I spent a day with a company that services grain dryers and ventilation plant. It fits out its own depots and cuts its sheet parts there. Packs of sheet now lie on the floor, and two people lose half an hour digging out the right one. They want a low, powered storage rack for flat sheet, with a loader that brings the chosen pack to a forklift. They would run it from a console beside it.

- About 20 a year.
- Sheets are 2,000 x 1,000 mm, 1 to 6 mm thick, in packs of up to 1,000 kg. There are two stocks now; they want five storage places.
- Speed is 100 mm/s up and down, and in and out. Swapping one stock for another may take 2 minutes. Reckon on 20 swaps a day for ten years.
- The forks measure 700 mm over the outside and must get directly under the metal, with 120 mm of free height. A returned pack may lie 35 mm off centre, front to back.
- The bay is 4.0 m wide and 3.0 m deep, with any doors open, and 2.6 m high. The floor is 200 mm concrete and may be drilled.
- It may weigh 1,300 kg empty, because it travels in the depot's van. Their own fitters put it up and maintain it, with spares from ordinary dealers.
- It stands indoors at 5 to 35 °C, in grinding dust.
- Supply is a 400 V three-phase 16 A socket.
- People work nearby. It needs CE marking, with the electrical equipment to EN 60204-1.
- They will pay about €32,000, so our works cost should stay under €20,000.

We have the usual fabrication and machine shops and a paint line. Our suppliers cover castings, forgings, mouldings, profiles, gears, plating and controls.

# The design

**1. What has to be moved**

A full pack on its carrier, which I call a cassette, comes to 1,000 + about 90 kg, or 10.7 kN. With a carriage of about 240 kg, the hoist lifts 13.0 kN. Twenty swaps a day for ten years make 50,000 swaps. That is over a million turns of the lift shaft, so endurance governs shaft and guides; their fatigue lives are still to be worked out.

**2. One loader for all levels**

Five cantilevered drawers would each need slides for 10.7 kN x 0.69 m = 7.4 kN m. I pay for that strength once, in a lift on the rack's two front posts. A lift with four posts around the pack would avoid the overhang, but it adds two posts and their guides beside the truck's path. Two arms therefore reach forward from the front posts, and the truck's side stays open.

The five levels start at 1,005 mm, with a pitch of 205 mm. A full 64 mm pack leaves 91 mm below the next cassette's bars. Only two cassettes are supplied, which serves the price but leaves three levels without one.

**3. Getting forks under bare metal**

If the truck took the whole cassette, the stock would leave with it. Instead, the cassette is an open frame of five 50 mm tubes. It sinks over a floor stand, and the stand's twelve posts pass between the tubes and keep the pack at 555 mm.

- The middle gap between post rows is 840 - 40 = 800 mm, for forks of 700 mm.
- At the bottom of the stroke the cassette's bars lie 170 mm below the pack. A 1 mm sheet resting freely across 840 mm sags about 29 mm, which leaves 141 mm.
- Pegs stand 1,080 mm apart, so a pack may lie 40 mm off centre. They rise 70 mm above the bars, 6 mm more than a full pack; at 62 mm its top 2 mm would be free to slide off.

**4. Hoist: chain, reeved 2:1**

Lifting screws would put 1.7 m of thread on each side in grinding dust. Chain is cheaper, and any dealer has it. Pulled directly on 14-tooth sprockets, it would ask 13.0 kN x 35.7 mm = 464 N m, more than the 400 N m reducer gives. I reeve each chain round a sheave on the carriage, which halves the torque.

| Lift | Needed | Available |
|---|---|---|
| Shaft torque | 232 N m | 9.55 x 37 = 353 N m before losses; reducer 400 N m |
| Speed | 100 mm/s | 2,000 rpm / 37, 222 mm of chain a turn, halved: 100 mm/s |
| Brake | 232 N m | 16 x 37 = 592 N m |
| Each fall of 10B-1 chain | 3.3 kN | 22 kN breaking load |

One 30 mm C45 shaft drives both sides, so the arms rise together. Each sprocket sits 48 mm outside its bearing: 3.3 kN x 48 mm = 158 N m, or 60 MPa in bending.

**5. Guides for the overhang**

The load pulls the carriage forward with about 7.8 kN m. Wheels 300 mm apart in height take this as 26 kN, or 13 kN on each axle. The front wheels run low on the post and the rear ones high.

An overhung axle tilts, so one wheel may bear everything. On 11.5 mm of tread the contact pressure is 0.418 √(13,000 x 210,000 / (11.5 x 40)) = 1,020 MPa. Mild steel would roll out, so the wheels are 42CrMo4 and run on 450 HB strips welded to the posts. With the far wheel loaded, the 35 mm axle sees 13 kN x 60 mm, or 185 MPa. On the front axle the sheave adds 6.5 kN at right angles, 34 mm out, which makes 193 MPa. Cam followers guide the carriage sideways.

**6. Arms and lattice beam**

Each arm is a 165 x 160 mm box of 5 mm sheet. It is large enough to hold the extractor chain's lower run. Beside the hatch in its floor, the front wheel's 2.67 kN gives 21 MPa.

The cassette's wheels run about 58 mm inside the hoist chains, which tips each arm inward with 0.3 kN m. A lattice beam of 40 mm tube joins the arms against this. It weighs less than a plate box, which helps the van limit. Shims at its ends suit the posts as built.

**7. Extractor**

Two 08B-1 chains pull a 20 mm square draw bar through 1,270 mm. The lift stops 35 mm low, the bar runs in, and the lift raises it into the cassette's hooks. Latches hold a stored cassette until the bar's dogs lift them.

Rails and tracks have ramps of 3 in 15 where they meet. At a 3 mm step, a pair of wheels dips between them and must climb an edge 10 mm ahead of its centre and 33.5 mm below it: 5.35 kN x 10/33.5 = 1.6 kN. I estimate 2.1 kN for a joint that is 3 mm out in height and 1.8 mm sideways. The drive is rated at 2.4 kN and limited to 3 kN, which is 85 N m at a reducer rated 120 N m. Its 3,000 rpm through 88:1 gives 101 mm/s.

**8. Rack**

The posts are 80 x 8 mm S355 tube. If one section took a side's whole 3.9 kN m, it would see 82 MPa. The 60 x 30 mm shelf rails see 67 MPa with a wheel at mid-span.

A drawn pack would tip a free-standing rack: about 7.6 kN m acts forward against 2.1 kN m from the rack's weight. The feet are therefore anchored with sixteen M16 bolts, and the eight at the rear share about 4.5 kN. They reach 115 mm into the 200 mm floor. Crossed wire ropes brace the back.

**9. Controls and cables**

Servo motors, reducers, PLC and switchgear are catalogue items. The lift motor's cables climb a trunking on the left front post and run inside the front beam. The carriage's cables hang in an energy chain and end in a junction box.

Motion needs a held start button. Overtravel sensors trip 2.5 mm past the lift's range, and polyurethane buffers meet the carriage at 10 mm.

**10. Making twenty a year**

No piece earns a mould or a casting pattern, and the cost aim rules them out.

- Sawn and drilled tube or bar: posts, rails, beams, lattice, cassettes, stand.
- Laser-cut plate, folded where needed: feet, carriage plates, arms, console. Notches and holes come with the outline.
- Turned: wheels, axles, bosses. The guide bosses are bored after welding, since welding would pull a finished bore.
- Milled: keyways in the two drawn shafts.
- Bought: chains, sprockets, bearings, drives, sensors and fasteners.

**11. Assembly and service**

1. Build the carriage on trestles: lattice beam, extractor drive, arms, chains, front guide wheels.
2. Bring up each welded side frame from behind, 7 mm inward so that it passes the rear guide boss.
3. Bolt in the two tie beams, anchor the feet, hang the braces.
4. Fit buffers and rear guide wheels, then the lift shaft with its reducer and motor.
5. Reeve the hoist chains and level the arms at the anchor nuts.
6. Hang the energy chain, then set in cassettes, stand and console.

A hatch under each arm opens the extractor sprocket and the two idlers beside it. The tip idler's 13 mm slot gives 26 mm of chain, so two links can be taken out once it has worn.

**12. Check against the brief**

| Target | Verdict |
|---|---|
| 20 a year | met: no special tooling |
| Sheet size, 1,000 kg, five places | size and load met by calculation: the cassette's bars see about 80 MPa if three carry the whole pack, and the highest bending stress worked out, 193 MPa in the guide axles, is below even mild steel's yield of 235 MPa; the pegs rise 6 mm above a full pack. Five levels are there, but three lack cassettes: the buyer must be asked whether these, about 270 kg, may follow separately |
| 100 mm/s | met on both axes; the lift creeps near its ends |
| Swap in 2 minutes | 81 s of travel; the total with creep and levelling to be tested |
| Ten years' duty | to be tested, once the lives of lift shaft, hoist chains, guide bearings, axles and rolling surfaces are worked out |
| Forks, 120 mm free | met: 800 mm gap, 141 mm under sagging 1 mm sheet |
| Pack 35 mm off centre | met: 40 mm |
| Bay 4.0 x 3.0 m | met as drawn: 3.54 x 2.58 m, console door open; depth with the light curtain to be checked |
| Height 2.6 m | met: 2.31 m |
| 1,300 kg | met by estimate as drawn: 1,085 kg with two cassettes; to be weighed with fall catch and fence |
| Own fitters, dealer spares | fitters met: bolted groups; spares missed in part: drives, chains and bearings are catalogue items, but guide wheels, cassette wheels and chain strips come from us |
| 5 to 35 °C, dust | to be tested: heat inside the console at 35 °C, and dust; the acetal chain strips have slotted ends to let them grow |
| 400 V, 16 A | met: 2.8 kW of the socket's 11 kVA |
| EN 60204-1 | to be tested: protective bonding, insulation and stops; the emergency stop needs a yellow background, which isn't drawn |
| CE marking | missed so far: a parted hoist chain is reported but not caught, and there is no fence |
| €20,000 works cost | not costed; served by one loader, two cassettes, stock sections and catalogue drives |

The missing fall catch is the main weakness and must be added before release. The overhung guide axles are a smaller compromise: they keep the posts' inner side free, but load one wheel of each pair.

None of this is in the model that follows yet, and the first two hold up its release:

1. Put a spring-loaded catch on each side of the carriage, to grip the post when the hoist chain loses tension. Its grip, and the jolt to posts and anchors, must be worked out.
2. Fence the sides and back, and set a light curtain across the truck's side that stops both drives. Whether it fits the bay must be worked out from the arms' stopping time: at a hand's 2,000 mm/s (EN ISO 13855) the 0.42 m of depth to spare allows 0.21 s, and the brakes alone are given 0.2 s.
3. Ask the buyer whether the three missing cassettes may follow separately, and whether a spare set of our wheels and strips, sent with each rack, will do.
4. Cost the rack with these additions and weigh it; the estimate leaves 215 kg.

design.py (build123d, millimetres) builds the pieces and their assembly, and ends with product, the parts list, where each made piece names the folder of its shop programs. Its other words: bodies: what moves as one, the first standing still; joins: how the copies of a body hold; joints: a tree, each at 0 in the pose drawn; stops: copies that meet at the end of a range; loops: pins that close a linkage; couples: gears, screws, belts and cables; followers: pushed along until they touch; cables: drawn only; order: each copy with the way it comes from, and how far; show: about six seconds of the product at work; stands: false if it is held, hung or bolted down; mounted: what a wall, door or bench holds; bends: pressed aside as the other moves; carries: the load of its use; yearly: how many are made in a year; spec: the ratings, loads, sizes and flows of such a product; drives: what moves each axis; tools: tool points with their payload. Part 1 of 5:

FILE: design.py
"""Automatic store for 2000 x 1000 sheet: rack, chain lift with extractor, two cassettes, unloading stand and console."""

import math
from types import SimpleNamespace as Sizes

from build123d import *


X, Y, Z = Vector(1, 0, 0), Vector(0, 1, 0), Vector(0, 0, 1)
SIDES = (-1, 1)  # left, right
ON = (Align.CENTER, Align.CENTER, Align.MIN)
UNDER = (Align.CENTER, Align.CENTER, Align.MAX)
LEAD_IN, SLIP, SEAT_PLAY, WELD_PLAY, VENT, WASHER_T = 0.5, 0.04, 0.02, 0.2, 12, 2.5
BEARING_GRIP, LINK_GRIP, RUBBER_GRIP = 0.015, 0.03, 0.5  # N7 seat of an outer ring that turns; a link plate on its pins; oversize of rubber in its hole
PITCH = {3: 0.5, 4: 0.7, 5: 0.8, 6: 1, 8: 1.25, 10: 1.5, 12: 1.75, 14: 2, 16: 2}
CLEAR = {3: 3.4, 4: 4.5, 5: 5.5, 6: 6.6, 8: 9, 10: 11, 12: 13.5}
CAP_HEAD = {3: (5.5, 2.5), 4: (7, 3), 5: (8.5, 4), 6: (10, 5), 8: (13, 6), 10: (16, 8), 12: (18, 10), 14: (21, 12), 16: (24, 14)}
NUT = {6: (10, 5.2), 8: (13, 6.8), 12: (18, 10.8), 16: (24, 14.8)}

# Rack: y = 0 is the front posts' front face
POST, POST_WALL, POST_R = 80, 8, 10
POST_X, FRONT_Y, REAR_Y = 1160, 40, 1150
FRONT_TOP, REAR_TOP, CAP_T = 2180, 2170, 5
INNER_X = POST_X - POST / 2
FOOT, FOOT_T, ANCHOR_PITCH, ANCHOR_HOLE, ANCHOR_STUD = 200, 12, 152, 18, 35
HEEL_ANCHOR = 30  # a front foot's rear outer anchor stands aside for the buffer
GUSSET_W, GUSSET_H, GUSSET_T, GUSSET_OFF = 55, 70, 8, 26
LEVELS = [1005 + 205 * k for k in range(5)]  # top of each shelf rail
RAIL_W, RAIL_H, RAIL_WALL, RAIL_R, RAIL_L, RAIL_Y = 30, 60, 5, 6, 1200, -6
RAIL_X = INNER_X - RAIL_W / 2
STOP_W, STOP_L, STOP_H, STOP_GAP = 16, 20, 45, 2
RAMP_L, RAMP_H = 15, 3  # on the ends of rails and tracks: a full cassette crosses a step of 3 with 1.6 kN
RAMP_SIDE = 2.5  # the same ends are drawn in sideways, to lead the wheels' flanges across the joint
CATCH_Y, CATCH_T, CATCH_X, CATCH_Z = 41, 10, (11, 28), (-50, -10, 10)  # its nose, inward from the rail; its foot, neck and top, from the rail's top
STRIP_W, STRIP_T, STRIP_L, STRIP_OFF = 20, 8, 1800, 30  # a flare-bevel weld fills the groove between each strip and the post's corner
STRIP_FRONT_Z, STRIP_REAR_Z = 65, 330
BEAM, BEAM_WALL, BEAM_R, BEAM_Z = 60, 8, 10, 2105
FLANGE_H, FLANGE_T, BEAM_SCREW, FLANGE_BOLTS = 130, 10, 8, [(y, z) for y in (-22, 0, 22) for z in (-48, 48)]
BEAM_L = 2 * (INNER_X - FLANGE_T)
CABLE_HOLE, BEAM_CABLE_X = 25, (-960, -310, 960)
TRUNKING, TRUNKING_Z, CABLE_ARCH_Z = (25, 16), (140, 2090), 2162  # up the back of the left front post, between the guide wheels
HEAD_OUTLINE = [(45, -144, 5), (45, 88, 5), (15, 106, 10), (-15, 106, 10), (-72, 66, 5), (-72, -100, 5), (-30, -144, 5)]  # outward and back from the post's middle, radius
HEAD_T, HEAD_GUSSET, HEAD_GUSSET_OFF = 10, [(0, 0), (100, 0), (100, 55, 10), (40, 100, 10), (0, 100)], 22
CHAIN_WAY, CHAIN_WAY_L = 28, 24  # room for one fall of the lift chain in head plate and arm
BUFFER_D, BUFFER_H, BUFFER_STUD, BUFFER_STUD_L, BUFFER_GAP = 50, 30, 10, 12, 10  # a pair stops the full lift from 100 mm/s in 8 mm
BUFFER_AT = (70, 80)  # outward and back from the post's middle
TOP_BUFFER = (30, 40, 8, HEAD_T)  # diameter, height, stud and its length; behind the post, over the rear guide axle
BUFFER_POST_D, BUFFER_THREAD, BUFFER_PILOT, STRIKER_T = 35, 16, (8.5, 22), 15
BRACE_Z, BRACE_Y, BRACE_GAP, BRACE_D = (860, 1935), 1162, 12, 4
EYE_BORE, EYE_RING, EYE_H = 20, 8, 18  # DIN 580 M8
TURNBUCKLE_AT, TURNBUCKLE_L = 290, 110

# Sensor bar and energy chain, behind the left front post
BAR, BAR_X, BAR_Y, BAR_Z = 20, -1176, 260, (150, 2035)
FLAG_T, FLAG_X, FLAG_W, FLAG_H, FLAG_FOOT = 5, -1196, 50, 150, 50
FLAG_TAB, UNHOOK = 45, 35  # the tab that the level sensor reads is as high as the lift sinks to leave the hooks
TRIP_Z, TRIP_SIZE, TRIP_SCREWS = (218, 1948), (40, 85, 36), 20  # they trip 2.5 past the ends of the lift's range, 7.5 before the buffers
BAR_SCREWS = [z - RAIL_H / 2 for z in LEVELS] + [z + s * TRIP_SCREWS / 2 for z in TRIP_Z for s in SIDES]
LINK, LINK_W, LINK_H, LINK_CHEEK, LINK_PIN = 46, 58, 35, 3.5, 10
LINKS_DOWN, LINKS_BEND, LINKS_UP = 15, 7, 6
LINKS = LINKS_DOWN + LINKS_BEND - 1 + LINKS_UP
ENERGY_X, ENERGY_Y, ENERGY_Z = -1240, 360, 1484  # first pin, on the carriage
END_SCREW_UP, END_SCREWS, HANGER_T, HANGER_HOLE, HANGER_HOLE_UP = 36, 24, 5, 32, 89

# Lift drive: ISO 606 chains, UCP206 pillow blocks, DIN 6885 keys (width, height, depth in the shaft, length)
# Each chain is reeved 2:1: from its anchor bolt down round a sheave on the carriage, up over the sprocket, and into the post, where its slack hangs in a loop
TEETH = 14
LIFT_CHAIN = Sizes(pitch=15.875, roller=10.16, inside=9.7, inner=13.3, plate=1.6, wide=19.6, high=14.6, pin=5.1, tooth=9.1)  # 10B-1; a full cassette puts 3.3 kN on each fall
PULL_CHAIN = Sizes(pitch=12.7, roller=8.51, inside=7.8, inner=11.3, plate=1.6, wide=17, high=11.8, pin=4.45, tooth=7.2, lug=8.9, lugs=25.4, screw=4)  # 08B-1, K2 link
FALLS = Sizes(dead=25, live=50, slack=102, loop=4, tail=88)  # links in each, as drawn
TAIL_SCREW, KEEPER_T, KEEPER_W, KEEPER_H, KEEPER_GAP = 5, 5, 22, 30, 1
BLOCK = Sizes(high=42.9, long=165, wide=48, bolts=121, screw=14, hole=17, slot=21, foot=17, top=84, body=31, seat=62, ring=39.7, length=38.1, short=15.9, grub=6)
BLOCK_OFF = 48
LIFT_SHAFT_D, LIFT_SHAFT_L, LIFT_KEY, LIFT_GEAR_KEY = 30, 2336, (8, 7, 4, 32), (8, 7, 4, 100)
LIFT_HUB_D, LIFT_HUB_L, SHEAVE_HUB = 48, 35, 52
SHAFT_Z = FRONT_TOP + HEAD_T + BLOCK.high
SHEAVE_Z = SHAFT_Z - FALLS.live * LIFT_CHAIN.pitch
LIFT_RATIO, PULL_RATIO = 37, 88
SEAT_W, SEAT_FRONT, SEAT_BACK, SEAT_T, SEAT_GUSSET_X = 130, 85, 105, 10, 54  # from the shaft
LIFT_GEAR = Sizes(wide=100, front=80, back=205, below=SHAFT_Z - BEAM_Z - BEAM / 2 - SEAT_T, above=75, offset=128, sleeve=50, wheel=128, bore=LIFT_SHAFT_D, key=LIFT_GEAR_KEY, feet=(32, (-58, 82)), screw=12)
LIFT_MOTOR = Sizes(square=130, flange=12, spigot=110, bolts=145, screw=8, shaft=24, end=65, key=8, body=135, brake=(120, 50), encoder=(90, 25))
SOCKET_L = 10
ANCHOR_BOLT = Sizes(d=12, long=405, thread=80, end=7.5, eye=5.2)  # its nut levels the arm by 12 either way
LOAD_WASHER = (12.5, 28, 12)  # under that nut, it tells a slack or overloaded chain

# Carriage: heights count from the arms' underside, ARM_Z as drawn
ARM_Z, ARM_W, ARM_H, ARM_T, ARM_R = 1490, 165, 160, 5, 6
ARM_X, ARM_ROOT, ARM_TIP = 1025, -63, -1245  # inner face, and the two ends
DECK_Z, ARM_MIDDLE = ARM_Z + ARM_H, (ARM_ROOT + ARM_TIP) / 2
LIFT_RANGE = (-1340, 360)
NOTCH_X, NOTCH_Z, EAR_Z = (18, 102), 55, (113, 143)
HATCH_X, HATCH_W, HATCH_L, HATCH_SCREWS, COVER_T = 62, 90, 270, (70, 296), 2  # under each arm
ARM_ENTRY, ARM_SLOT, ARM_EXIT, SWITCH_LEAD = (128, -480), (60, 14), (75, 120), (-225, 100)  # cable holes of the left arm
CONDUIT_D, CONDUIT_WALL, CONDUIT_L = 32, 2, 60  # carries the leads over the extractor chain
TRACK_W, TRACK_H, TRACK_T, TRACK_Y = 40, 60, 8, (-1250, -12)
TRACK_X, TRACK_Z = INNER_X - RAIL_W, DECK_Z + TRACK_T
TRACK_L = TRACK_Y[1] - TRACK_Y[0]
FENCE_T, FENCE_H, FENCE_L = 6, 65, ARM_ROOT - ARM_TIP + 2 * ARM_T
RIB_W, RIB_H, RIB_Y = 45, 50, [-235 - 215 * k for k in range(5)]
PLATE_T, PLATE_X, PLATE_HEEL = 15, 1205, -10
PLATE_OUTLINE = [(-270, 290, 35), (185, 290, 40), (185, 160, 10), (145, 120, 20), (145, PLATE_HEEL), (0, PLATE_HEEL, 10), (0, -95, 40), (-130, -95, 80), (-190, -10, 10), (-270, -10, 15)]  # y, z, radius
PACKER_Y, PACKER_H = (-265, -70), 125
STIFFENER, STIFFENER_Y, STIFFENER_Z = (40, 70, 5, 6), (-225, 80), 255
GUIDE_D, GUIDE_W, GUIDE_HUB = 80, 14, 55  # a wheel for each strip
GUIDE_BEARING = Sizes(bore=35, outside=47, wide=20, ring=40)  # HN4020, shielded by the thrust washers; the axle is overhung, so either wheel may bear its whole load
GUIDE_RING_L, GUIDE_SPACER_D, THRUST_D, THRUST_T = 20.5, 60, 52, 1.5  # the inner rings are wider, so wheels and sheave float between bronze washers
GUIDE_PITCH = GUIDE_RING_L + THRUST_T
GUIDES = [(-STRIP_T - GUIDE_D / 2, SHEAVE_Z - ARM_Z), (POST + STRIP_T + GUIDE_D / 2, 250)]  # y, z of the front axle, which also carries the sheave, and of the rear one
COLLAR_D, COLLAR_BORE, AXLE_HEAD, BOSS_SEAT, BOSS_D, AXLE_CAP_D, AXLE_CAP_T = 48, 35.2, 3, 48, 58, 45, 8
GUIDE_IN, GUIDE_OUT = (POST_X + s * (3 * GUIDE_PITCH + THRUST_T) / 2 for s in SIDES)
PLATE_OUT, BOSS_L, BOSS_PASS = PLATE_X + PLATE_T, PLATE_X - GUIDE_OUT, math.ceil(POST_X + POST / 2 - GUIDE_OUT)
GUIDE_AXLE_L, AXLE_SCREW, AXLE_SINK, AXLE_THREAD, AXLE_PILOT = PLATE_OUT - GUIDE_IN - 0.5, 8, 18, 22, (6.8, 28)
FOLLOWER_D, FOLLOWER_W, FOLLOWER_STUD, FOLLOWER_COLLAR, ECCENTRIC = 35, 18, 32.5, (20, 14), 1  # KRE35: its eccentric collar sets the side play
FOLLOWER_Y, FOLLOWER_Z, FOLLOWER_BLOCK, FOLLOWER_WINDOW, SPANNER_ROOM = 26, (30, 170), (30, 15, 50), (-26, 82), 60
SIDE_PLAY, WELD_SHRINK = 1, 0.1  # of each follower on its post; what welding may take from its block's bore
FOLLOWER_X = POST_X + POST / 2 + FOLLOWER_D / 2 + SIDE_PLAY
BOOM, BOOM_WALL, BOOM_Y, BOOM_Z = 40, 5, -20, 83  # tube from the junction box to the energy chain
BOOM_L = ENERGY_Y - LINK_H / 2 - HANGER_T - BOOM_Y
CAM_Y, CAM_L, CAM_H = 300, 60, 25
JUNCTION, JUNCTION_Y, JUNCTION_SCREWS, JUNCTION_STRIP = (40, 150, 54), -110, 110, 40
FINGER_Y, FINGER_Z, FINGER_H, SENSOR_Y, LEVEL_LEAD_Y = (150, 365), 182, 40, 345, -65
SENSOR_D, SENSOR_L, SENSOR_GAP = 18, 60, 4
JUNCTION_HOLE, JUNCTION_LID_SCREWS, EARTH_LEAD_Y = 28, (136, 40), -145
BOOM_LEADS, ARM_LEADS = [(8, 8, 0), (6, -0.5, 0), (6, -8, 0)], [(8, 5, -4), (6, -5, -4), (4, 4, 5), (6, -4, 5)]  # diameter, x and z in the box's grommets

# Lattice beam
CHORD, CHORD_WALL, CHORD_R, CHORD_Z = 40, 5, 6, (27, 135)
TRUSS_Y = (-600, -340)
CHORD_GAP, TRUSS_GAP = CHORD_Z[1] - CHORD_Z[0] - CHORD, TRUSS_Y[1] - TRUSS_Y[0] - CHORD
PAD_T, PAD_IN, PAD_OUT, PAD_BOLTS = 10, 26, 60, [(42, z) for z in (-50, 0, 50)]
SHIM_T = 3  # chosen from 0 to 6 on each side, to bring the carriage to the width of the posts as built
CHORD_L = 2 * (ARM_X - SHIM_T - PAD_T)
WEB, WEB_WALL, WEB_R = 25, 2, 3
APEX_X, DIAGONAL_OFF, DIAGONAL_LEAN = [400 * k for k in range(-2, 3)], 71, 50
STRUT_X, TIE_X = (-800, -270, 270, 800), (-600, 600)
CRADLE_W, CRADLE_T = 110, 8

# Extractor
PULL_X, PULL_TRAVEL = 1055, 1270
PULL_Y, PULL_Z = sum(TRUSS_Y) / 2, sum(CHORD_Z) / 2  # cross shaft
ROOT_IDLER_Y, TIP_IDLER_Y, END_IDLER_Z = -5, -1297, 141
IDLER_W, IDLER_SCREW, IDLER_HOLE = 18, 12, 12.5
PULL_SPARE, PULL_OVERRUN = 5, 3  # straight chain left at each end of the stroke, and the way to the end stops
SNUB_OFF, SNUB_Z = 78, 51
PULL_SHAFT_D, PULL_KEY, PULL_HUB_D, PULL_HUB_L = 25, (8, 7, 4, 25), 41, 28
PULL_SHAFT_L, PULL_GEAR_KEY = 2170, (8, 7, 4, 70)
PULL_GEAR = Sizes(wide=90, front=62, back=105, below=58, above=66, offset=68, sleeve=40, wheel=84, bore=PULL_SHAFT_D, key=PULL_GEAR_KEY, feet=(30, (-45, 85)), screw=8)
PULL_MOTOR = Sizes(square=60, flange=8, spigot=50, bolts=70, screw=5, shaft=14, end=30, key=5, body=105, brake=(56, 38), encoder=(52, 25))
OVAL = Sizes(long=130, wide=68, bolts=99, hole=16, flange=14, hub=27, middle=16, seat=52, ring=34, length=34, short=14.3, grub=6)  # UCFL205
DOUBLER_L, DOUBLER_H, DOUBLER_T, SHAFT_HOLE = 390, 132, 12, 40
EAR_R, ROOT_EAR_Y, IDLER_SLOT, IDLER_SLOT_OFF, SPACER_D = 20, 20, 13, -4, 19  # the slot takes up two links
CHEEK_X, CHEEK_Y, CHEEK_R, PULLER_D = 1088, (-1322, -1200), ARM_H - ARM_T - END_IDLER_Z, 28
ROOT_CHEEK_X, ROOT_CHEEK_L, DRAW_STUD_L = PULL_X + IDLER_W / 2, 140, 40
LUG_W, LUG_H, LUG_T, LUG_Y, DRAW_SCREW_X = 22, 20, 8, -1258, 1076  # behind the tip idler, inside the loop
WEAR_W, WEAR_T, WEAR_L, WEAR_SCREWS, SINK_D = 36, 3, 1170, 560, 7
WEAR_SLOT = 4  # the acetal's room to grow and shrink at each end screw
DOG_W, DOG_L, DOG_H = 50, 90, 12
TOE, TOE_H, END_STOP_Z = (6, 10), 16, (152, 170)  # a toe under each dog meets stops on the ears, below the cassette
TOE_X = ARM_X + ARM_T + TOE[0] / 2
DRAW, DRAW_UP = 20, 33  # square draw bar, and its middle above the track
DRAW_Y, DRAW_L = ROOT_IDLER_Y - PULL_CHAIN.pitch / 2 - PULL_SPARE, 2 * PULL_X + DOG_W
SWITCH, SWITCH_SCREWS = (80, 28, 22), (-28, 2)
TIP_SWITCH_X, TIP_SWITCH_Z = -1126, 182  # sees the dog at the end of its travel; to face it
ROOT_SWITCH_Y, ROOT_SWITCH_Z = -175, 139  # sees the cassette's last bar once it is wholly on the arms

# Cassette: heights count from the rail
CASSETTE_LEVELS = (LEVELS[4], LEVELS[1])
TUBE, SIDE_W, TUBE_WALL, TUBE_R, CASSETTE_UP = 50, 40, 5, 7, 17
CASSETTE_W, CASSETTE_D, CASSETTE_Y, CASSETTE_BARS = 2140, 1080, 580, 5
PEG, PEG_H, PEG_PITCH = 25, 70, 1340  # on the outer faces of the bars: a pack 1000 wide may lie 40 to either side
WHEEL_D, WHEEL_W, WHEEL_FLANGE, WHEEL_RIM, WHEEL_LIP, WHEEL_BASE, WHEEL_PLAY = 70, 32, 80, 5, 36, 920, 2
WHEEL_BEARING = Sizes(bore=20, outside=42, wide=12, ring=27)  # 6004, two in each wheel
BEARINGS_W = 2 * WHEEL_BEARING.wide
WHEEL_X, BEARING_X, STUB_COLLAR, STUB_END = TRACK_X - WHEEL_RIM - WHEEL_PLAY, 1085, 26, 28
STUB_COLLAR_L, STUB_L, STUB_HOLE = BEARING_X - CASSETTE_W / 2, SIDE_W + 5, 20
CLIP_GROOVE, CLIP_SLOT, CLIP_T = 19, 1.3, 1.2  # DIN 471 20
RING_GROOVE, RING_SLOT, RING_T = 44.5, 1.85, 1.75  # DIN 472 42
HOOK_X, HOOK_T, HOOK_LOW, HOOK_FINGER = 990, 12, 12, 18
LATCH_T, LATCH_L, LATCH_R, LATCH_BITE, LATCH_TOOTH, LATCH_GAP, LATCH_PLAY, LATCH_LIFT = 12, 106, 20, 9, 12, 4, 0.5, 15
LATCH_X, LATCH_Y = CASSETTE_W / 2 + LATCH_PLAY + LATCH_T / 2, CASSETTE_Y - WHEEL_BASE / 2

# Stand
STAND_Y, STAND_D, STAND_H = -690, 1000, 555
STAND_ROWS, STAND_POSTS = (-975, -420, 420, 975), (-1137, -790, -245)
RUNNER, RUNNER_WALL, RUNNER_R, CROSS_W = 30, 4, 5, 60
PIN_D, PIN_WALL, PIN_CAP = 40, 4, 34
TAB, TAB_T, TAB_HOLE, TAB_STUD = 40, 5, 10, 17  # anchored tabs behind the runners locate the stand
STAND_TABS = [(x, STAND_Y + s * (STAND_D - RUNNER) / 2 + (RUNNER + TAB) / 2) for s in SIDES for x in (-890, 890)]
STAND_L = 2 * STAND_ROWS[-1] + CROSS_W

# Console: x counts from the door's wall toward the back, y from the middle
CONSOLE = Vector(-1775, -405, 0)
DESK_W, DESK_D, DESK_T, DESK_R, PLINTH_H, PLINTH_W, PLINTH_WALL, PLINTH_IN = 500, 313, 2, 2, 50, 30, 5, 2
NOSE, NOSE_Z, SLOPE, SLOPE_L = 30, (780, 815, 855), 20, 322
RIDGE_X, DESK_H = SLOPE_L * math.cos(math.radians(SLOPE)) - NOSE, NOSE_Z[2] + SLOPE_L * math.sin(math.radians(SLOPE))
LID_RIM, LID_PLAY, LID_UP, LID_LAP, LID_SCREWS, LID_SCREW_DOWN = 24, 1.3, 4, 5, (40, 280), 12
GASKET_W, GASKET_T, RIVET_HOLE = 10, 6, 6  # lid and door squeeze their foam by a third
PLINTH_SCREWS = (200, DESK_W - 2 * PLINTH_IN - PLINTH_W)
PLINTH_TABS = (DESK_D - 2 * (PLINTH_IN + PLINTH_W) - TAB, 360)  # anchored to the floor inside the plinth
DOOR_Z, DOOR_RIM, DOOR_GAP, DOOR_AJAR, OPENING = (70, 762), 16.5, LID_UP, 3, (440, 640)
HINGE_D, HINGE_L, HINGE_PIN, HINGE_Z = 10, 40, 5.5, (175, 655)
DOOR_LUG, DOOR_LUG_Y, DOOR_LUG_GAP = (20, 6, 28), 60, 2
LOCK_Y, LOCK_Z, LOCK = 205, 365, (30, 135, 14)
BUTTON_HOLE, DISPLAY, DISPLAY_CUT = 22.3, (62, 104), (50, 92)  # 22 mm buttons to IEC 60947-5-1
STOP_AT, SELECTOR_AT, START_AT, DISPLAY_AT = (53, -140), (234, -120), (212, -200), (172, 60)  # up the slope, across
ENTRY_X, ENTRY_Z, ENTRY_CUT, ENTRY_PITCH, GLAND_X = 205, 90, (160, 30), 13, 55
FILTER, FILTER_CUT, FILTER_AT, FAN_AT = 105, 92, (90, 210), (170, 810)  # air comes in low and leaves high on the far side
ISOLATOR = Sizes(plate=48, thick=5, screws=36, hole=10, shaft=6, body=43, deep=39, knob=29, grip=(34, 8), high=20)  # on the far side
RESISTOR, RESISTOR_SCREWS = (90, 360, 85), (60, 384)  # outside on the far side, so that its heat stays out of the case
ISOLATOR_AT, RESISTOR_AT = (90, 620), (240, 480)
GLANDS = [(GLAND_X, ENTRY_Z), (RESISTOR_AT[0], 170)]  # mains, braking resistor
MAINS_D, ENTRY_CABLES = 9, (8, 6, 6, 4, 4, 10, 6, 4, 4, 4, 4)
MAINS_ON_FLOOR, PLUG_D = [(-2560, -108), (-2185, -125), (-1998, -174), (-1873, -152), (-1800, 0)], 62
ENTRY_LANES = [ENTRY_PITCH * (k - (len(ENTRY_CABLES) - 1) / 2) for k in range(len(ENTRY_CABLES))]
CONTACT_DEPTH, DISPLAY_DEPTH, TONGUE_DEPTH = 47, 30, DOOR_RIM + DOOR_GAP + DESK_T + 0.2
PANEL_W, PANEL_H, PANEL_T, PANEL_Z, PANEL_OFF, PANEL_POSTS = 430, 560, 4, 440, 20, (400, 530)
PANEL_X, PANEL_POST_D = DESK_D - DESK_T - PANEL_OFF - PANEL_T, 14
# on the mounting panel, from its middle: across (seen from the door) and up; then width, height, depth
ROW_UP, ROW_LOW, DUCT_UP, DUCT, DUCT_L, DUCT_SLOT = 150, -140, 20, 60, 400, 10
UNITS = {"breaker": (-160, ROW_UP, 54, 85, 70), "contactor 1": (-109, ROW_UP, 45, 77, 86), "contactor 2": (-63, ROW_UP, 45, 77, 86),
         "supply": (-19, ROW_UP, 40, 125, 113), "plc": (58, ROW_UP, 110, 90, 75), "safety": (150, ROW_UP, 68, 100, 115), "terminals": (-140, ROW_LOW, 104, 56, 47),
         "lift relay": (-70, ROW_LOW, 18, 82, 66), "pull relay": (-48, ROW_LOW, 18, 82, 66), "pull drive": (50, ROW_LOW, 45, 160, 140), "lift drive": (130, ROW_LOW, 80, 170, 173)}
RAILS = {"long": (0, ROW_UP, 400), "short": (-110, ROW_LOW, 190)}  # 35 x 7.5 to EN 60715
DIN_W, DIN_H, UNIT_EARS, DUCT_SCREWS = 35, 7.5, 184, 340
CORE_D, SIGNAL_D = 2.5, 5  # a single core; a screened cable of eight
EARTH_AT = (-190, -230)


def at(x, y, z, way=Z, turn=0):
    """The place of a piece whose own z points along way."""
    return Location(Plane((x, y, z), x_dir=Y if abs(way.X) > 0.9 else X, z_dir=way)) * Rot(0, 0, turn)


def lay(x, y, z, along, up):
    """The place of a plate, by the ways that its own x and y point."""
    return Location(Plane((x, y, z), x_dir=along, z_dir=along.cross(up)))


def grid(wide, high):
    return [(a * wide / 2, b * high / 2) for a in SIDES for b in SIDES]


def outline(corners):
    """A polygon through corners (u, v) or (u, v, radius)."""
    points = [c[:2] for c in corners]
    clockwise = sum(a[0] * b[1] - a[1] * b[0] for a, b in zip(points, points[1:] + points[:1])) < 0
    with BuildSketch() as sketch:
        Polygon(*(points[::-1] if clockwise else points), align=None)
        for u, v, radius in (c for c in corners if len(c) == 3):
            fillet(sketch.vertices().sort_by_distance((u, v, 0))[0], radius)
    return sketch.sketch


def folded(corners, thick, radius):
    """The section of a bent sheet whose metal lies left of the line through corners."""
    line = [Vector(*c) for c in corners]
    lefts = [Z.cross(b - a).normalized() for a, b in zip(line, line[1:])]
    near, far = [], []
    for p, before, after in zip(line, lefts[:1] + lefts, lefts + lefts[-1:]):
        q, turn = p + (before + after) * (thick / (1 + before.dot(after))), before.cross(after).Z
        near.append((p.X, p.Y, radius + thick * (turn > 0)) if turn else (p.X, p.Y))
        far.append((q.X, q.Y, radius + thick * (turn < 0)) if turn else (q.X, q.Y))
    return outline(near + far[::-1])


def box_section(wide, high, wall, radius):
    with BuildSketch() as sketch:
        RectangleRounded(wide, high, radius)
        RectangleRounded(wide - 2 * wall, high - 2 * wall, radius - wall, mode=Mode.SUBTRACT)
    return sketch.sketch


def triangle(wide, high, land=8):
    return outline([(0, 0), (wide, 0), (wide, land), (land, high), (0, high)])


def sleeve(bore, outside, long, edge=LEAD_IN):
    with BuildPart() as part:
        Cylinder(outside / 2, long, align=ON)
        Hole(bore / 2)
        if edge:
            chamfer(part.edges().filter_by(GeomType.CIRCLE), edge)
    return part.part


def pitch_radius(chain):
    return chain.pitch / 2 / math.sin(math.pi / TEETH)


def chain_path(chain, wheels, start=0):
    """Pins of a chain round wheels (y, z, 1 for a left turn), from start beyond the first; and the angle of a tooth gap on each wheel."""
    r, runs, pins, gaps, left = pitch_radius(chain), [], [], [], start / chain.pitch
    ahead = wheels[1:] + wheels[:1]
    for (y, z, turn), (y2, z2, turn2) in zip(wheels, ahead):
        span, cross = math.hypot(y2 - y, z2 - z), (turn - turn2) * r
        runs.append((math.atan2(z2 - z, y2 - y) + math.asin(cross / span), math.sqrt(span**2 - cross**2) / chain.pitch))
    for (y, z, turn), (y2, z2, turn2), (heading, run), (leaving, _) in zip(wheels, ahead, runs, runs[1:] + runs[:1]):
        wrap = turn2 * (leaving - heading) % math.tau / math.tau * TEETH
        while left < run:
            pins.append(Vector(y, z) + Vector(left * chain.pitch, -turn * r).rotate(Axis.Z, math.degrees(heading)))
            left += 1
        while left < run + wrap - 0.01:
            angle = math.degrees(heading) + turn2 * ((left - run) * 360 / TEETH - 90)
            pins.append(Vector(y2, z2) + Vector(r, 0).rotate(Axis.Z, angle))
            left += 1
        left -= run + wrap
        gaps.append(angle)
    return pins, gaps[-1:] + gaps[:-1]


def lift_pins():
    """y and z of the lift chain's pins, from the anchor bolt's link to the tail screw."""
    def half_turn(start, way, links):
        return [start + way * 180 * (k + 0.5) / links for k in range(links)]
    headings = [*[-90] * FALLS.dead, *half_turn(-90, 1, TEETH // 2), *[90] * FALLS.live, *half_turn(90, -1, TEETH // 2),
                *[-90] * FALLS.slack, *half_turn(-90, -1, FALLS.loop), *[90] * FALLS.tail]
    pins = [Vector(ANCHOR_Y, ANCHOR_Z - LIFT_CHAIN.pitch)]
    for heading in headings:
        pins.append(pins[-1] + Vector(LIFT_CHAIN.pitch, 0).rotate(Axis.Z, heading))
    return pins


def energy_bends(lift):
    """The angle at each pin of the energy chain: its half turn moves on by one link for two pitches of lift."""
    first = LINKS_DOWN + lift / (2 * LINK)
    return [180 / LINKS_BEND * max(0, min(k + 1, first + LINKS_BEND) - max(k, first)) for k in range(LINKS)]


def energy_pins():
    """y, z and heading of the energy chain at each pin, as drawn."""
    y, z, heading, pins = ENERGY_Y, ENERGY_Z, -90, []
    for bend in energy_bends(0) + [0]:
        heading += bend
        pins.append((y, z, heading))
        y, z = y + LINK * math.cos(math.radians(heading)), z + LINK * math.sin(math.radians(heading))
    return pins


PULL_WHEELS = [(ROOT_IDLER_Y, END_IDLER_Z, 1), (TIP_IDLER_Y, END_IDLER_Z, 1), (PULL_Y - SNUB_OFF, SNUB_Z, 1), (PULL_Y, PULL_Z, -1), (PULL_Y + SNUB_OFF, SNUB_Z, 1)]
PULL_PINS, PULL_GAPS = chain_path(PULL_CHAIN, PULL_WHEELS, PULL_SPARE)
PULL_IDLERS = [(y, ARM_Z + z, gap) for (y, z, turn), gap in zip(PULL_WHEELS, PULL_GAPS) if turn > 0]  # root, tip and the two snubs
PULL_KEY_UP = 90 + math.remainder(PULL_GAPS[3] - 90, 360 / TEETH)
PULL_RUN_Z = ARM_Z + END_IDLER_Z + pitch_radius(PULL_CHAIN)
ANCHOR_Y, LIVE_Y, SHAFT_Y, SLACK_Y = (GUIDES[0][0] + k * pitch_radius(LIFT_CHAIN) for k in (-1, 1, 2, 3))
ANCHOR_Z = SHEAVE_Z + (FALLS.dead + 1) * LIFT_CHAIN.pitch
LIFT_PINS, BIGHT = lift_pins(), range(FALLS.dead, FALLS.dead + TEETH // 2)
TAIL_Y, TAIL_Z, _ = LIFT_PINS[-1]
BUFFER_Z = ARM_Z + LIFT_RANGE[0] + PLATE_HEEL - STRIKER_T - BUFFER_GAP - BUFFER_H
DOG_Z = PULL_RUN_Z + PULL_CHAIN.lug
DRAW_Z = DOG_Z + DOG_H + DRAW / 2
END_STOP_Y = [y + s * (TOE[1] + PULL_OVERRUN) for s, y in zip(SIDES, (DRAW_Y - PULL_TRAVEL, DRAW_Y))]
LIFT_KEYS = [s * (POST_X - (LIFT_HUB_L - LIFT_CHAIN.tooth) / 2) for s in SIDES]
PULL_KEYS = [s * (PULL_X + (PULL_HUB_L - PULL_CHAIN.tooth) / 2) for s in SIDES]
ARM_HOLES = [(PULL_Y + ARM_EXIT[0], ARM_EXIT[1]), SWITCH_LEAD]
PAD_SCREWS = [(s * (PULL_Y - TRUSS_Y[0] + u), v) for s in SIDES for u, v in PAD_BOLTS]
REAR_ANCHORS = grid(ANCHOR_PITCH, ANCHOR_PITCH)
FRONT_ANCHORS = REAR_ANCHORS[:3] + [(HEEL_ANCHOR, ANCHOR_PITCH / 2)]
ENERGY_PINS = energy_pins()
FIXED_Y, FIXED_Z, _ = ENERGY_PINS[-1]
BRACE_RUN, BRACE_RISE = 2 * (INNER_X - EYE_H), BRACE_Z[1] - BRACE_Z[0]
ISOLATOR_SCREWS = grid(ISOLATOR.screws, ISOLATOR.screws)
PANEL_SCREWS = [*((u + s * (long / 2 - 8), v, 1) for u, v, long in RAILS.values() for s in SIDES), *((s * DUCT_SCREWS / 2, DUCT_UP, 2) for s in SIDES),
                *((UNITS[name][0], ROW_LOW + s * UNIT_EARS / 2, 3) for name in ("pull drive", "lift drive") for s in SIDES)]  # across, up, what is clamped


# ---------------------------------------------------------------- rack


def foot_plate(anchors):
    with BuildPart() as foot:
        with BuildSketch():
            RectangleRounded(FOOT, FOOT, 10)
            with Locations(*anchors):
                Circle(ANCHOR_HOLE / 2, mode=Mode.SUBTRACT)
            Circle(VENT / 2, mode=Mode.SUBTRACT)
        extrude(amount=FOOT_T)
    return foot.part


def make_rear_foot():
    return foot_plate(REAR_ANCHORS)


def make_front_foot():
    """Turned over for the left side."""
    return foot_plate(FRONT_ANCHORS)


def make_buffer_post():
    """z = 0 is the buffer's seat."""
    with BuildPart() as post:
        Cylinder(BUFFER_POST_D / 2, BUFFER_Z - FOOT_T, align=UNDER)
        Hole(BUFFER_STUD / 2, BUFFER_THREAD)
        Hole(BUFFER_PILOT[0] / 2, BUFFER_PILOT[1])
    return post.part


def post_tube(low, high):
    """z counts from the floor."""
    with BuildPart() as tube:
        with BuildSketch(Plane.XY.offset(low)):
            add(box_section(POST, POST, POST_WALL, POST_R))
        extrude(amount=high - low)
    return tube.part


def make_front_post():
    """The beam is bolted to -x. The chain's tail screw takes the forward pair of holes, so the post fits either side."""
    with BuildPart() as post:
        add(post_tube(FOOT_T, FRONT_TOP))
        with BuildSketch(Plane.YZ):
            with Locations(*[(y, BEAM_Z + z) for y, z in FLANGE_BOLTS]):
                Circle(BEAM_SCREW / 2)
        extrude(amount=-POST, mode=Mode.SUBTRACT)
        for wall, d in zip(SIDES, (CLEAR[TAIL_SCREW], TAIL_SCREW)):
            with Locations(*[at(wall * POST / 2, s * (FRONT_Y - TAIL_Y), TAIL_Z, wall * X) for s in SIDES]):
                Hole(d / 2, POST_WALL)
    return post.part


def rear_post(side):
    with BuildPart() as post:
        add(post_tube(FOOT_T, REAR_TOP))
        with BuildSketch(Plane.YZ):
            with Locations(*[(y, BEAM_Z + z) for y, z in FLANGE_BOLTS]):
                Circle(BEAM_SCREW / 2)
            with Locations(*[(BRACE_Y - REAR_Y - side * s * BRACE_GAP / 2, z) for s, z in zip(SIDES, BRACE_Z)]):
                Circle(8 / 2)  # eye bolts, staggered so that the braces pass each other
        extrude(amount=-side * POST, mode=Mode.SUBTRACT)
    return post.part


def make_left_rear_post():
    return rear_post(-1)


def make_right_rear_post():
    return rear_post(1)


def make_post_cap():
    with BuildPart() as cap:
        with BuildSketch():
            RectangleRounded(POST - POST_WALL, POST - POST_WALL, POST_R - POST_WALL / 2)
        extrude(amount=CAP_T)
    return cap.part


def make_gusset():
    with BuildPart() as gusset:
        extrude(triangle(GUSSET_W, GUSSET_H), amount=GUSSET_T / 2, both=True)
    return gusset.part


def make_head_gusset():
    with BuildPart() as gusset:
        extrude(outline(HEAD_GUSSET), amount=GUSSET_T / 2, both=True)
    return gusset.part


def make_head_plate():
    """Turned over for the left side."""
    with BuildPart() as plate:
        with BuildSketch():
            add(outline(HEAD_OUTLINE))
            for front, back in ((LIVE_Y, LIVE_Y), (FRONT_Y, SLACK_Y)):
                with Locations((0, (front + back) / 2 - FRONT_Y)):
                    RectangleRounded(CHAIN_WAY, back - front + CHAIN_WAY_L, 5, mode=Mode.SUBTRACT)
            with Locations((0, ANCHOR_Y - FRONT_Y)):
                Circle(CLEAR[ANCHOR_BOLT.d] / 2, mode=Mode.SUBTRACT)
        extrude(amount=HEAD_T)
        with Locations(*[(-BLOCK_OFF, SHAFT_Y - FRONT_Y + s * BLOCK.bolts / 2) for s in SIDES]):
            Hole(BLOCK.screw / 2)
        with Locations((0, GUIDES[1][0] - FRONT_Y)):
            Hole(TOP_BUFFER[2] / 2)
    return plate.part


def make_chain_keeper():
    """Stands behind the sprocket, between the chain's plates, and keeps the slack side's rollers in the teeth; the origin is the shaft's middle."""
    near = pitch_radius(LIFT_CHAIN) + LIFT_CHAIN.roller / 2 + KEEPER_GAP
    with BuildPart() as keeper:
        with BuildSketch():
            add(outline([(near + 6, -BLOCK.high), (near + KEEPER_W, -BLOCK.high), (near + KEEPER_W, 0, 20), (near, KEEPER_H, 10), (0, KEEPER_H), (0, 0), (near, 0), (near, -BLOCK.high / 2)]))
            Circle(near, mode=Mode.SUBTRACT)
        extrude(amount=KEEPER_T / 2, both=True)
    return keeper.part


def make_anchor_bolt():
    """Hangs from the head plate and takes the chain's dead end; the connecting link in its eye, at the origin, keeps it from turning."""
    with BuildPart() as bolt:
        with Locations((0, 0, -ANCHOR_BOLT.end)):
            Cylinder(ANCHOR_BOLT.d / 2, ANCHOR_BOLT.long, align=ON)
        chamfer(bolt.edges().sort_by(Axis.Z)[-1], LEAD_IN)
        with Locations(at(0, 0, 0, Y)):
            Hole(ANCHOR_BOLT.eye / 2)
    return bolt.part


def make_shelf_rail():
    """Its top is -y, its front end z = 0; with a lead-in on both sides it fits either frame."""
    with BuildPart() as rail:
        extrude(box_section(RAIL_W, RAIL_H, RAIL_WALL, RAIL_R), amount=RAIL_L)
        with BuildSketch(Plane.YZ):
            add(outline([(-RAIL_H / 2, 0), (RAMP_H - RAIL_H / 2, 0), (-RAIL_H / 2, RAMP_L)]))
        extrude(amount=RAIL_W, both=True, mode=Mode.SUBTRACT)
        with BuildSketch(Plane.XZ):
            for s in SIDES:
                add(outline([(s * RAIL_W / 2, 0), (s * (RAIL_W / 2 - RAMP_SIDE), 0), (s * RAIL_W / 2, RAMP_L)]))
        extrude(amount=RAIL_H, both=True, mode=Mode.SUBTRACT)
    return rail.part


def make_catch():
    """Welded to a rail's inner face at x = 0; the wheels' flanges pass over its neck, and the cassette's latch drops over its nose."""
    (near, far), (foot, neck, top) = CATCH_X, CATCH_Z
    with BuildPart() as catch:
        extrude(outline([(0, foot), (near, foot), (far, 2 * neck), (far, top, 1), (near, top, 1), (near, neck, 3), (0, neck)]), amount=CATCH_T / 2, both=True)
    return catch.part


def make_wheel_stop():
    with BuildPart() as stop:
        Box(STOP_W, STOP_L, STOP_H, align=ON)
    return stop.part


def make_guide_strip():
    with BuildPart() as strip:
        Box(STRIP_W, STRIP_T, STRIP_L, align=ON)
    return strip.part


def make_tie_beam():
    with BuildPart() as beam:
        with BuildSketch(Plane.YZ):
            add(box_section(BEAM, BEAM, BEAM_WALL, BEAM_R))
        extrude(amount=BEAM_L / 2, both=True)
        with BuildSketch(Plane.XZ):
            with Locations(*[(x, 0) for x in BEAM_CABLE_X]):
                Circle(CABLE_HOLE / 2)
        extrude(amount=-BEAM, mode=Mode.SUBTRACT)
    return beam.part


def make_beam_flange():
    with BuildPart() as flange:
        with BuildSketch():
            RectangleRounded(POST, FLANGE_H, 5)
            Circle(CABLE_HOLE / 2 + 3, mode=Mode.SUBTRACT)
            with Locations(*FLANGE_BOLTS):
                Circle(CLEAR[BEAM_SCREW] / 2, mode=Mode.SUBTRACT)
        extrude(amount=FLANGE_T)
    return flange.part


def feet(gear):
    return [(s * gear.feet[0], y) for s in SIDES for y in gear.feet[1]]


def make_reducer_seat():
    with BuildPart() as seat:
        with BuildSketch():
            with Locations((0, (SEAT_BACK - SEAT_FRONT) / 2)):
                RectangleRounded(SEAT_W, SEAT_FRONT + SEAT_BACK, 5)
            with Locations(*feet(LIFT_GEAR)):
                Circle(CLEAR[12] / 2, mode=Mode.SUBTRACT)
        extrude(amount=SEAT_T)
    return seat.part


def make_level_flag():
    """Welded to a shelf rail at x = 0, it carries the sensor bar. The level sensor meets its tab's upper edge with track and rail flush, and the lower with the draw bar out of the hooks."""
    reach, half, mark = FLAG_X + INNER_X, FLAG_FOOT / 2, ARM_Z + FINGER_Z - TRACK_Z + RAIL_H / 2
    with BuildPart() as flag:
        extrude(folded([(reach, FLAG_W), (reach, 0), (0, 0)], FLAG_T, FLAG_T), amount=half, both=True)
        with BuildSketch(Plane.YZ.offset(reach)):
            add(outline([(4 * FLAG_T, mark - UNHOOK), (FLAG_W + FLAG_TAB, mark - UNHOOK, 3), (FLAG_W + FLAG_TAB, mark, 3), (FLAG_W, mark, 3),
                         (FLAG_W, FLAG_H - half, 3), (4 * FLAG_T, FLAG_H - half, 3)]))
        extrude(amount=FLAG_T)
        with Locations(at(BAR_X + INNER_X, 0, 0, -Y)):
            Hole(5 / 2)
    return flag.part


def make_sensor_bar():
    with BuildPart() as bar:
        with Locations((0, 0, BAR_Z[0])):
            Box(BAR, BAR, BAR_Z[1] - BAR_Z[0], align=ON)
        with Locations(*[at(0, 0, z, -Y) for z in BAR_SCREWS]):
            Hole(CLEAR[5] / 2)
    return bar.part


def make_chain_hanger():
    """Hangs the energy chain's fixed end from the second shelf rail; the origin is that end's pin."""
    rail, top, half = -INNER_X - ENERGY_X, LEVELS[1] - FIXED_Z - RAIL_R, LINK_W / 2 + 3
    low, foot = top - RAIL_H + 2 * RAIL_R, END_SCREW_UP - 15
    with BuildPart() as hanger:
        with BuildSketch():
            add(outline([(rail, top), (-half, top, 5), (-half, foot, 5), (half, foot, 5), (half, low, 10), (rail, low)]))
            with Locations((0, HANGER_HOLE_UP)):
                Circle(HANGER_HOLE / 2, mode=Mode.SUBTRACT)
        extrude(amount=HANGER_T)
        with Locations(*[(s * END_SCREWS / 2, END_SCREW_UP) for s in SIDES]):
            Hole(5 / 2)
    return hanger.part


# ---------------------------------------------------------------- shafts and idlers


def keyed_shaft(gear, long, key, places):
    """Bright bar along z, right through the reducer, with its keyways in line toward +x."""
    with BuildPart() as shaft:
        Cylinder(gear.bore / 2, long, rotation=(0, 0, 180))
        with BuildSketch(Plane.YZ.offset(gear.bore / 2 - key[2])):
            SlotOverall(gear.key[3], gear.key[0], rotation=90)
            with Locations(*[(0, z) for z in places]):
                SlotOverall(key[3], key[0], rotation=90)
        extrude(amount=key[2], mode=Mode.SUBTRACT)
    return shaft.part


def make_lift_shaft():
    return keyed_shaft(LIFT_GEAR, LIFT_SHAFT_L, LIFT_KEY, LIFT_KEYS)


def make_extractor_shaft():
    return keyed_shaft(PULL_GEAR, PULL_SHAFT_L, PULL_KEY, PULL_KEYS)


def make_ear_spacer():
    return sleeve(IDLER_HOLE, SPACER_D, PULL_X - IDLER_W / 2 - ARM_X - ARM_T)


def make_snub_spacer():
    return sleeve(IDLER_HOLE, SPACER_D, PULL_X - IDLER_W / 2 - ARM_X - ARM_T - DOUBLER_T)


def make_take_up_collar():
    """Spacer of the tip idler, tapped for the stud that pushes it forward."""
    start = PULL_X + IDLER_W / 2
    with BuildPart() as collar:
        add(sleeve(IDLER_HOLE, PULLER_D, CHEEK_X - start))
        with Locations(at(-PULLER_D / 2, 0, DRAW_SCREW_X - start, -X)):
            Hole(6 / 2, PULLER_D / 2)
    return collar.part


# ---------------------------------------------------------------- arms: x counts from the inner face, z from the underside


def chain_notch():
    """The way of the lift chain's dead fall through the arm's root."""
    with BuildSketch() as notch:
        with Locations((POST_X - ARM_X, ARM_ROOT)):
            RectangleRounded(CHAIN_WAY, 2 * (ARM_ROOT - ANCHOR_Y) + CHAIN_WAY_L, 5)
    return notch.sketch


def arm_top(side):
    """Inner wall and deck, with an ear at each end for the chain's idlers."""
    with BuildPart() as arm:
        with BuildSketch(Plane.XZ.offset(-ARM_ROOT)):
            add(folded([(ARM_W, ARM_H), (0, ARM_H), (0, ARM_T)], ARM_T, ARM_R))
        extrude(amount=ARM_ROOT - ARM_TIP)
        with BuildSketch(Plane.YZ):
            for way, end, far in ((1, ARM_ROOT, ROOT_EAR_Y), (-1, ARM_TIP, CHEEK_Y[0])):
                add(outline([(end, EAR_Z[0]), (end + way * 12, EAR_Z[0]), (far, END_IDLER_Z - EAR_R, 15), (far, END_IDLER_Z + EAR_R, 15),
                             (end + way * 26, END_IDLER_Z + EAR_R, 5), (end + way * 12, EAR_Z[1], 5), (end, EAR_Z[1])]))
        extrude(amount=ARM_T)
        with BuildSketch(Plane.YZ):
            with Locations((ROOT_IDLER_Y, END_IDLER_Z)):
                Circle(IDLER_HOLE / 2)
            with Locations((TIP_IDLER_Y + IDLER_SLOT_OFF, END_IDLER_Z)):
                SlotCenterToCenter(IDLER_SLOT, IDLER_HOLE)
            with Locations((PULL_Y, PULL_Z)):
                add(drive_holes(CLEAR[10], CLEAR[12]))
            if side < 0:
                with Locations(*ARM_HOLES):
                    Circle(CABLE_HOLE / 2)
                with Locations(*[(ROOT_SWITCH_Y, ROOT_SWITCH_Z + z) for z in SWITCH_SCREWS]):
                    Circle(4 / 2)
        extrude(amount=ARM_T, mode=Mode.SUBTRACT)
        with Locations(*[(PULL_X - ARM_X, ARM_MIDDLE + k * WEAR_SCREWS, ARM_H) for k in (-1, 0, 1)]):
            Hole(3 / 2, ARM_T)
        extrude(chain_notch(), amount=ARM_H, mode=Mode.SUBTRACT)
        if side < 0:
            mirror(about=Plane.YZ, mode=Mode.REPLACE)
    return arm.part


def arm_bottom(side):
    """Floor and outer wall, with the hatch under the drive sprocket."""
    with BuildPart() as arm:
        with BuildSketch(Plane.XZ.offset(-ARM_ROOT)):
            add(folded([(0, 0), (ARM_W, 0), (ARM_W, ARM_H - ARM_T)], ARM_T, ARM_R))
        extrude(amount=ARM_ROOT - ARM_TIP)
        with BuildSketch():
            with Locations((HATCH_X, PULL_Y)):
                RectangleRounded(HATCH_W, HATCH_L, 8)
                with Locations(*grid(*HATCH_SCREWS)):
                    Circle(5 / 2)
            add(chain_notch())
            if side < 0:
                with Locations(ARM_ENTRY):
                    SlotOverall(*ARM_SLOT, rotation=90)
        extrude(amount=ARM_T, mode=Mode.SUBTRACT)
        if side < 0:
            mirror(about=Plane.YZ, mode=Mode.REPLACE)
    return arm.part


def make_left_arm_top():
    return arm_top(-1)


def make_right_arm_top():
    return arm_top(1)


def make_left_arm_bottom():
    return arm_bottom(-1)


def make_right_arm_bottom():
    return arm_bottom(1)


def drive_holes(pad_hole, bearing_hole):
    """Holes about the extractor shaft: for the shaft, its bearing, the snub idlers and the lattice beam's pads."""
    with BuildSketch() as holes:
        Circle(SHAFT_HOLE / 2)
        with GridLocations(0, OVAL.bolts, 1, 2):
            Circle(bearing_hole / 2)
        with Locations(*[(s * SNUB_OFF, SNUB_Z - PULL_Z) for s in SIDES]):
            Circle(IDLER_HOLE / 2)
        with Locations(*PAD_SCREWS):
            Circle(pad_hole / 2)
    return holes.sketch


def make_doubler():
    with BuildPart() as doubler:
        with BuildSketch():
            RectangleRounded(DOUBLER_L, DOUBLER_H, 5)
            add(drive_holes(10, 12), mode=Mode.SUBTRACT)
            with Locations((ARM_EXIT[0], ARM_EXIT[1] - PULL_Z)):
                Circle(CABLE_HOLE / 2, mode=Mode.SUBTRACT)
        extrude(amount=DOUBLER_T / 2, both=True)
    return doubler.part

def make_arm_end():
    """Closes the arm at tip and root, notched for the chain and the ear."""
    with BuildPart() as end:
        extrude(outline([(0, 0, 2), (ARM_W, 0, 2), (ARM_W, ARM_H, 2), (NOTCH_X[1], ARM_H), (NOTCH_X[1], NOTCH_Z, 3), (NOTCH_X[0], NOTCH_Z, 3),
                         (NOTCH_X[0], EAR_Z[0] - 1), (0, EAR_Z[0] - 1)]), amount=ARM_T / 2, both=True)
    return end.part


def make_arm_cover():
    with BuildPart() as cover:
        with BuildSketch():
            RectangleRounded(HATCH_W + 16, HATCH_SCREWS[1] + 20, 8)
            with Locations(*grid(*HATCH_SCREWS)):
                Circle(CLEAR[5] / 2, mode=Mode.SUBTRACT)
        extrude(amount=COVER_T)
    return cover.part


def make_track():
    """Unequal angle, its heel on the z axis; with a ramp and a lead-in at both ends it fits either arm."""
    with BuildPart() as track:
        extrude(outline([(0, 0), (TRACK_W, 0), (TRACK_W, TRACK_T), (TRACK_T, TRACK_T), (TRACK_T, TRACK_H), (0, TRACK_H)]), amount=TRACK_L / 2, both=True)
        with BuildSketch(Plane.YZ.offset(TRACK_T)):
            for s in SIDES:
                add(outline([(TRACK_T, s * TRACK_L / 2), (TRACK_T - RAMP_H, s * TRACK_L / 2), (TRACK_T, s * (TRACK_L / 2 - RAMP_L))]))
        extrude(amount=TRACK_W, mode=Mode.SUBTRACT)
        with BuildSketch(Plane.XZ):
            for s in SIDES:
                add(outline([(TRACK_W, s * TRACK_L / 2), (TRACK_W - RAMP_SIDE, s * TRACK_L / 2), (TRACK_W, s * (TRACK_L / 2 - RAMP_L))]))
        extrude(amount=-TRACK_T, mode=Mode.SUBTRACT)
    return track.part


def make_fence():
    with BuildPart() as fence:
        Box(FENCE_T, FENCE_H, FENCE_L)
    return fence.part


def make_fence_rib():
    with BuildPart() as rib:
        extrude(triangle(RIB_W, RIB_H, 5), amount=ARM_T / 2, both=True)
    return rib.part


def make_wear_strip():
    """The middle screw fixes it; the end screws are locked a quarter turn short of tight, so that it slides under them."""
    with BuildPart() as strip:
        with BuildSketch():
            RectangleRounded(WEAR_W, WEAR_L, 3)
            Circle(CLEAR[3] / 2, mode=Mode.SUBTRACT)
            with Locations(*[(0, s * WEAR_SCREWS) for s in SIDES]):
                SlotCenterToCenter(WEAR_SLOT, CLEAR[3], rotation=90, mode=Mode.SUBTRACT)
        extrude(amount=WEAR_T)
        chamfer(strip.faces().sort_by(Axis.Z)[-1].inner_wires().edges(), (SINK_D - CLEAR[3]) / 2)  # countersinks
    return strip.part


def make_tip_cheek():
    with BuildPart() as cheek:
        with BuildSketch():
            with Locations((sum(CHEEK_Y) / 2 - TIP_IDLER_Y, 0)):
                RectangleRounded(CHEEK_Y[1] - CHEEK_Y[0], 2 * CHEEK_R, 10)
            with Locations((IDLER_SLOT_OFF, 0)):
                SlotCenterToCenter(IDLER_SLOT, IDLER_HOLE, mode=Mode.SUBTRACT)
        extrude(amount=ARM_T)
    return cheek.part


def make_root_cheek():
    """Welded under the deck, inside the chain's loop; with the ear it holds the root idler on both sides."""
    with BuildPart() as cheek:
        with BuildSketch():
            with Locations((CHEEK_R - ROOT_CHEEK_L / 2, 0)):
                RectangleRounded(ROOT_CHEEK_L, 2 * CHEEK_R, 10)
            Circle(IDLER_HOLE / 2, mode=Mode.SUBTRACT)
        extrude(amount=ARM_T / 2, both=True)
    return cheek.part


def make_cable_conduit():
    return sleeve(CONDUIT_D - 2 * CONDUIT_WALL, CONDUIT_D, CONDUIT_L, 0)


def make_take_up_lug():
    with BuildPart() as lug:
        with Locations((CHEEK_X - DRAW_SCREW_X - LUG_W / 2, 0)):
            Box(LUG_W, LUG_H, LUG_T, align=ON)
        Hole(CLEAR[6] / 2)
    return lug.part


def make_switch_plate():
    with BuildPart() as plate:
        with BuildSketch():
            with Locations((-15, -22)):
                RectangleRounded(66, 72, 4)
        extrude(amount=ARM_T)
        with Locations(*[(x, 0) for x in SWITCH_SCREWS]):
            Hole(4 / 2)
    return plate.part


def make_dog():
    """Welded under one end of the draw bar, and screwed onto the extractor chain's K2 link; its tail lifts the cassette's latch."""
    with BuildPart() as dog:
        with BuildSketch():
            RectangleRounded(DOG_W, DOG_L, 5)
        extrude(amount=DOG_H)
        with Locations(*grid(PULL_CHAIN.lugs, PULL_CHAIN.pitch)):
            Hole(PULL_CHAIN.screw / 2)
    return dog.part


def make_dog_toe():
    with BuildPart() as toe:
        Box(*TOE, TOE_H, align=UNDER)
    return toe.part


def make_end_stop():
    with BuildPart() as stop:
        Box(*TOE, END_STOP_Z[1] - END_STOP_Z[0], align=ON)
    return stop.part


def make_draw_bar():
    """Square, so that the hooks keep it and the dogs from tipping under the chains' pull."""
    with BuildPart() as bar:
        Box(DRAW, DRAW, DRAW_L)
    return bar.part


# ---------------------------------------------------------------- carriage


def make_carriage_plate():
    with BuildPart() as plate:
        with BuildSketch():
            add(outline(PLATE_OUTLINE))
            with Locations(*GUIDES):
                Circle(BOSS_SEAT / 2 + WELD_PLAY, mode=Mode.SUBTRACT)
            with Locations(*[(sum(FOLLOWER_WINDOW) / 2, z) for z in FOLLOWER_Z]):
                RectangleRounded(FOLLOWER_WINDOW[1] - FOLLOWER_WINDOW[0], FOLLOWER_D + 5, 5, mode=Mode.SUBTRACT)
            with Locations(*[(FOLLOWER_Y - FOLLOWER_BLOCK[1], z) for z in FOLLOWER_Z]):
                Rectangle(2 * FOLLOWER_BLOCK[1], FOLLOWER_BLOCK[2] + 0.6, mode=Mode.SUBTRACT)  # shoulders for the follower's block
            with Locations(*[(FOLLOWER_WINDOW[0], z) for z in FOLLOWER_Z]):
                RectangleRounded(FOLLOWER_Y - FOLLOWER_BLOCK[1] - FOLLOWER_WINDOW[0], SPANNER_ROOM, 4, align=(Align.MIN, Align.CENTER), mode=Mode.SUBTRACT)
        extrude(amount=PLATE_T / 2, both=True)
        with Locations(*[(JUNCTION_Y + s * JUNCTION_SCREWS / 2, BOOM_Z) for s in SIDES]):
            Hole(5 / 2)
    return plate.part


def make_striker():
    """Welded under the carriage plate's heel, over the bottom buffer."""
    with BuildPart() as striker:
        Box(BUFFER_D, STRIKER_T, BUFFER_D)
    return striker.part


def make_packer():
    with BuildPart() as packer:
        with BuildSketch():
            RectangleRounded(PACKER_Y[1] - PACKER_Y[0], PACKER_H, 8)
        extrude(amount=PLATE_X - ARM_X - ARM_W)
    return packer.part
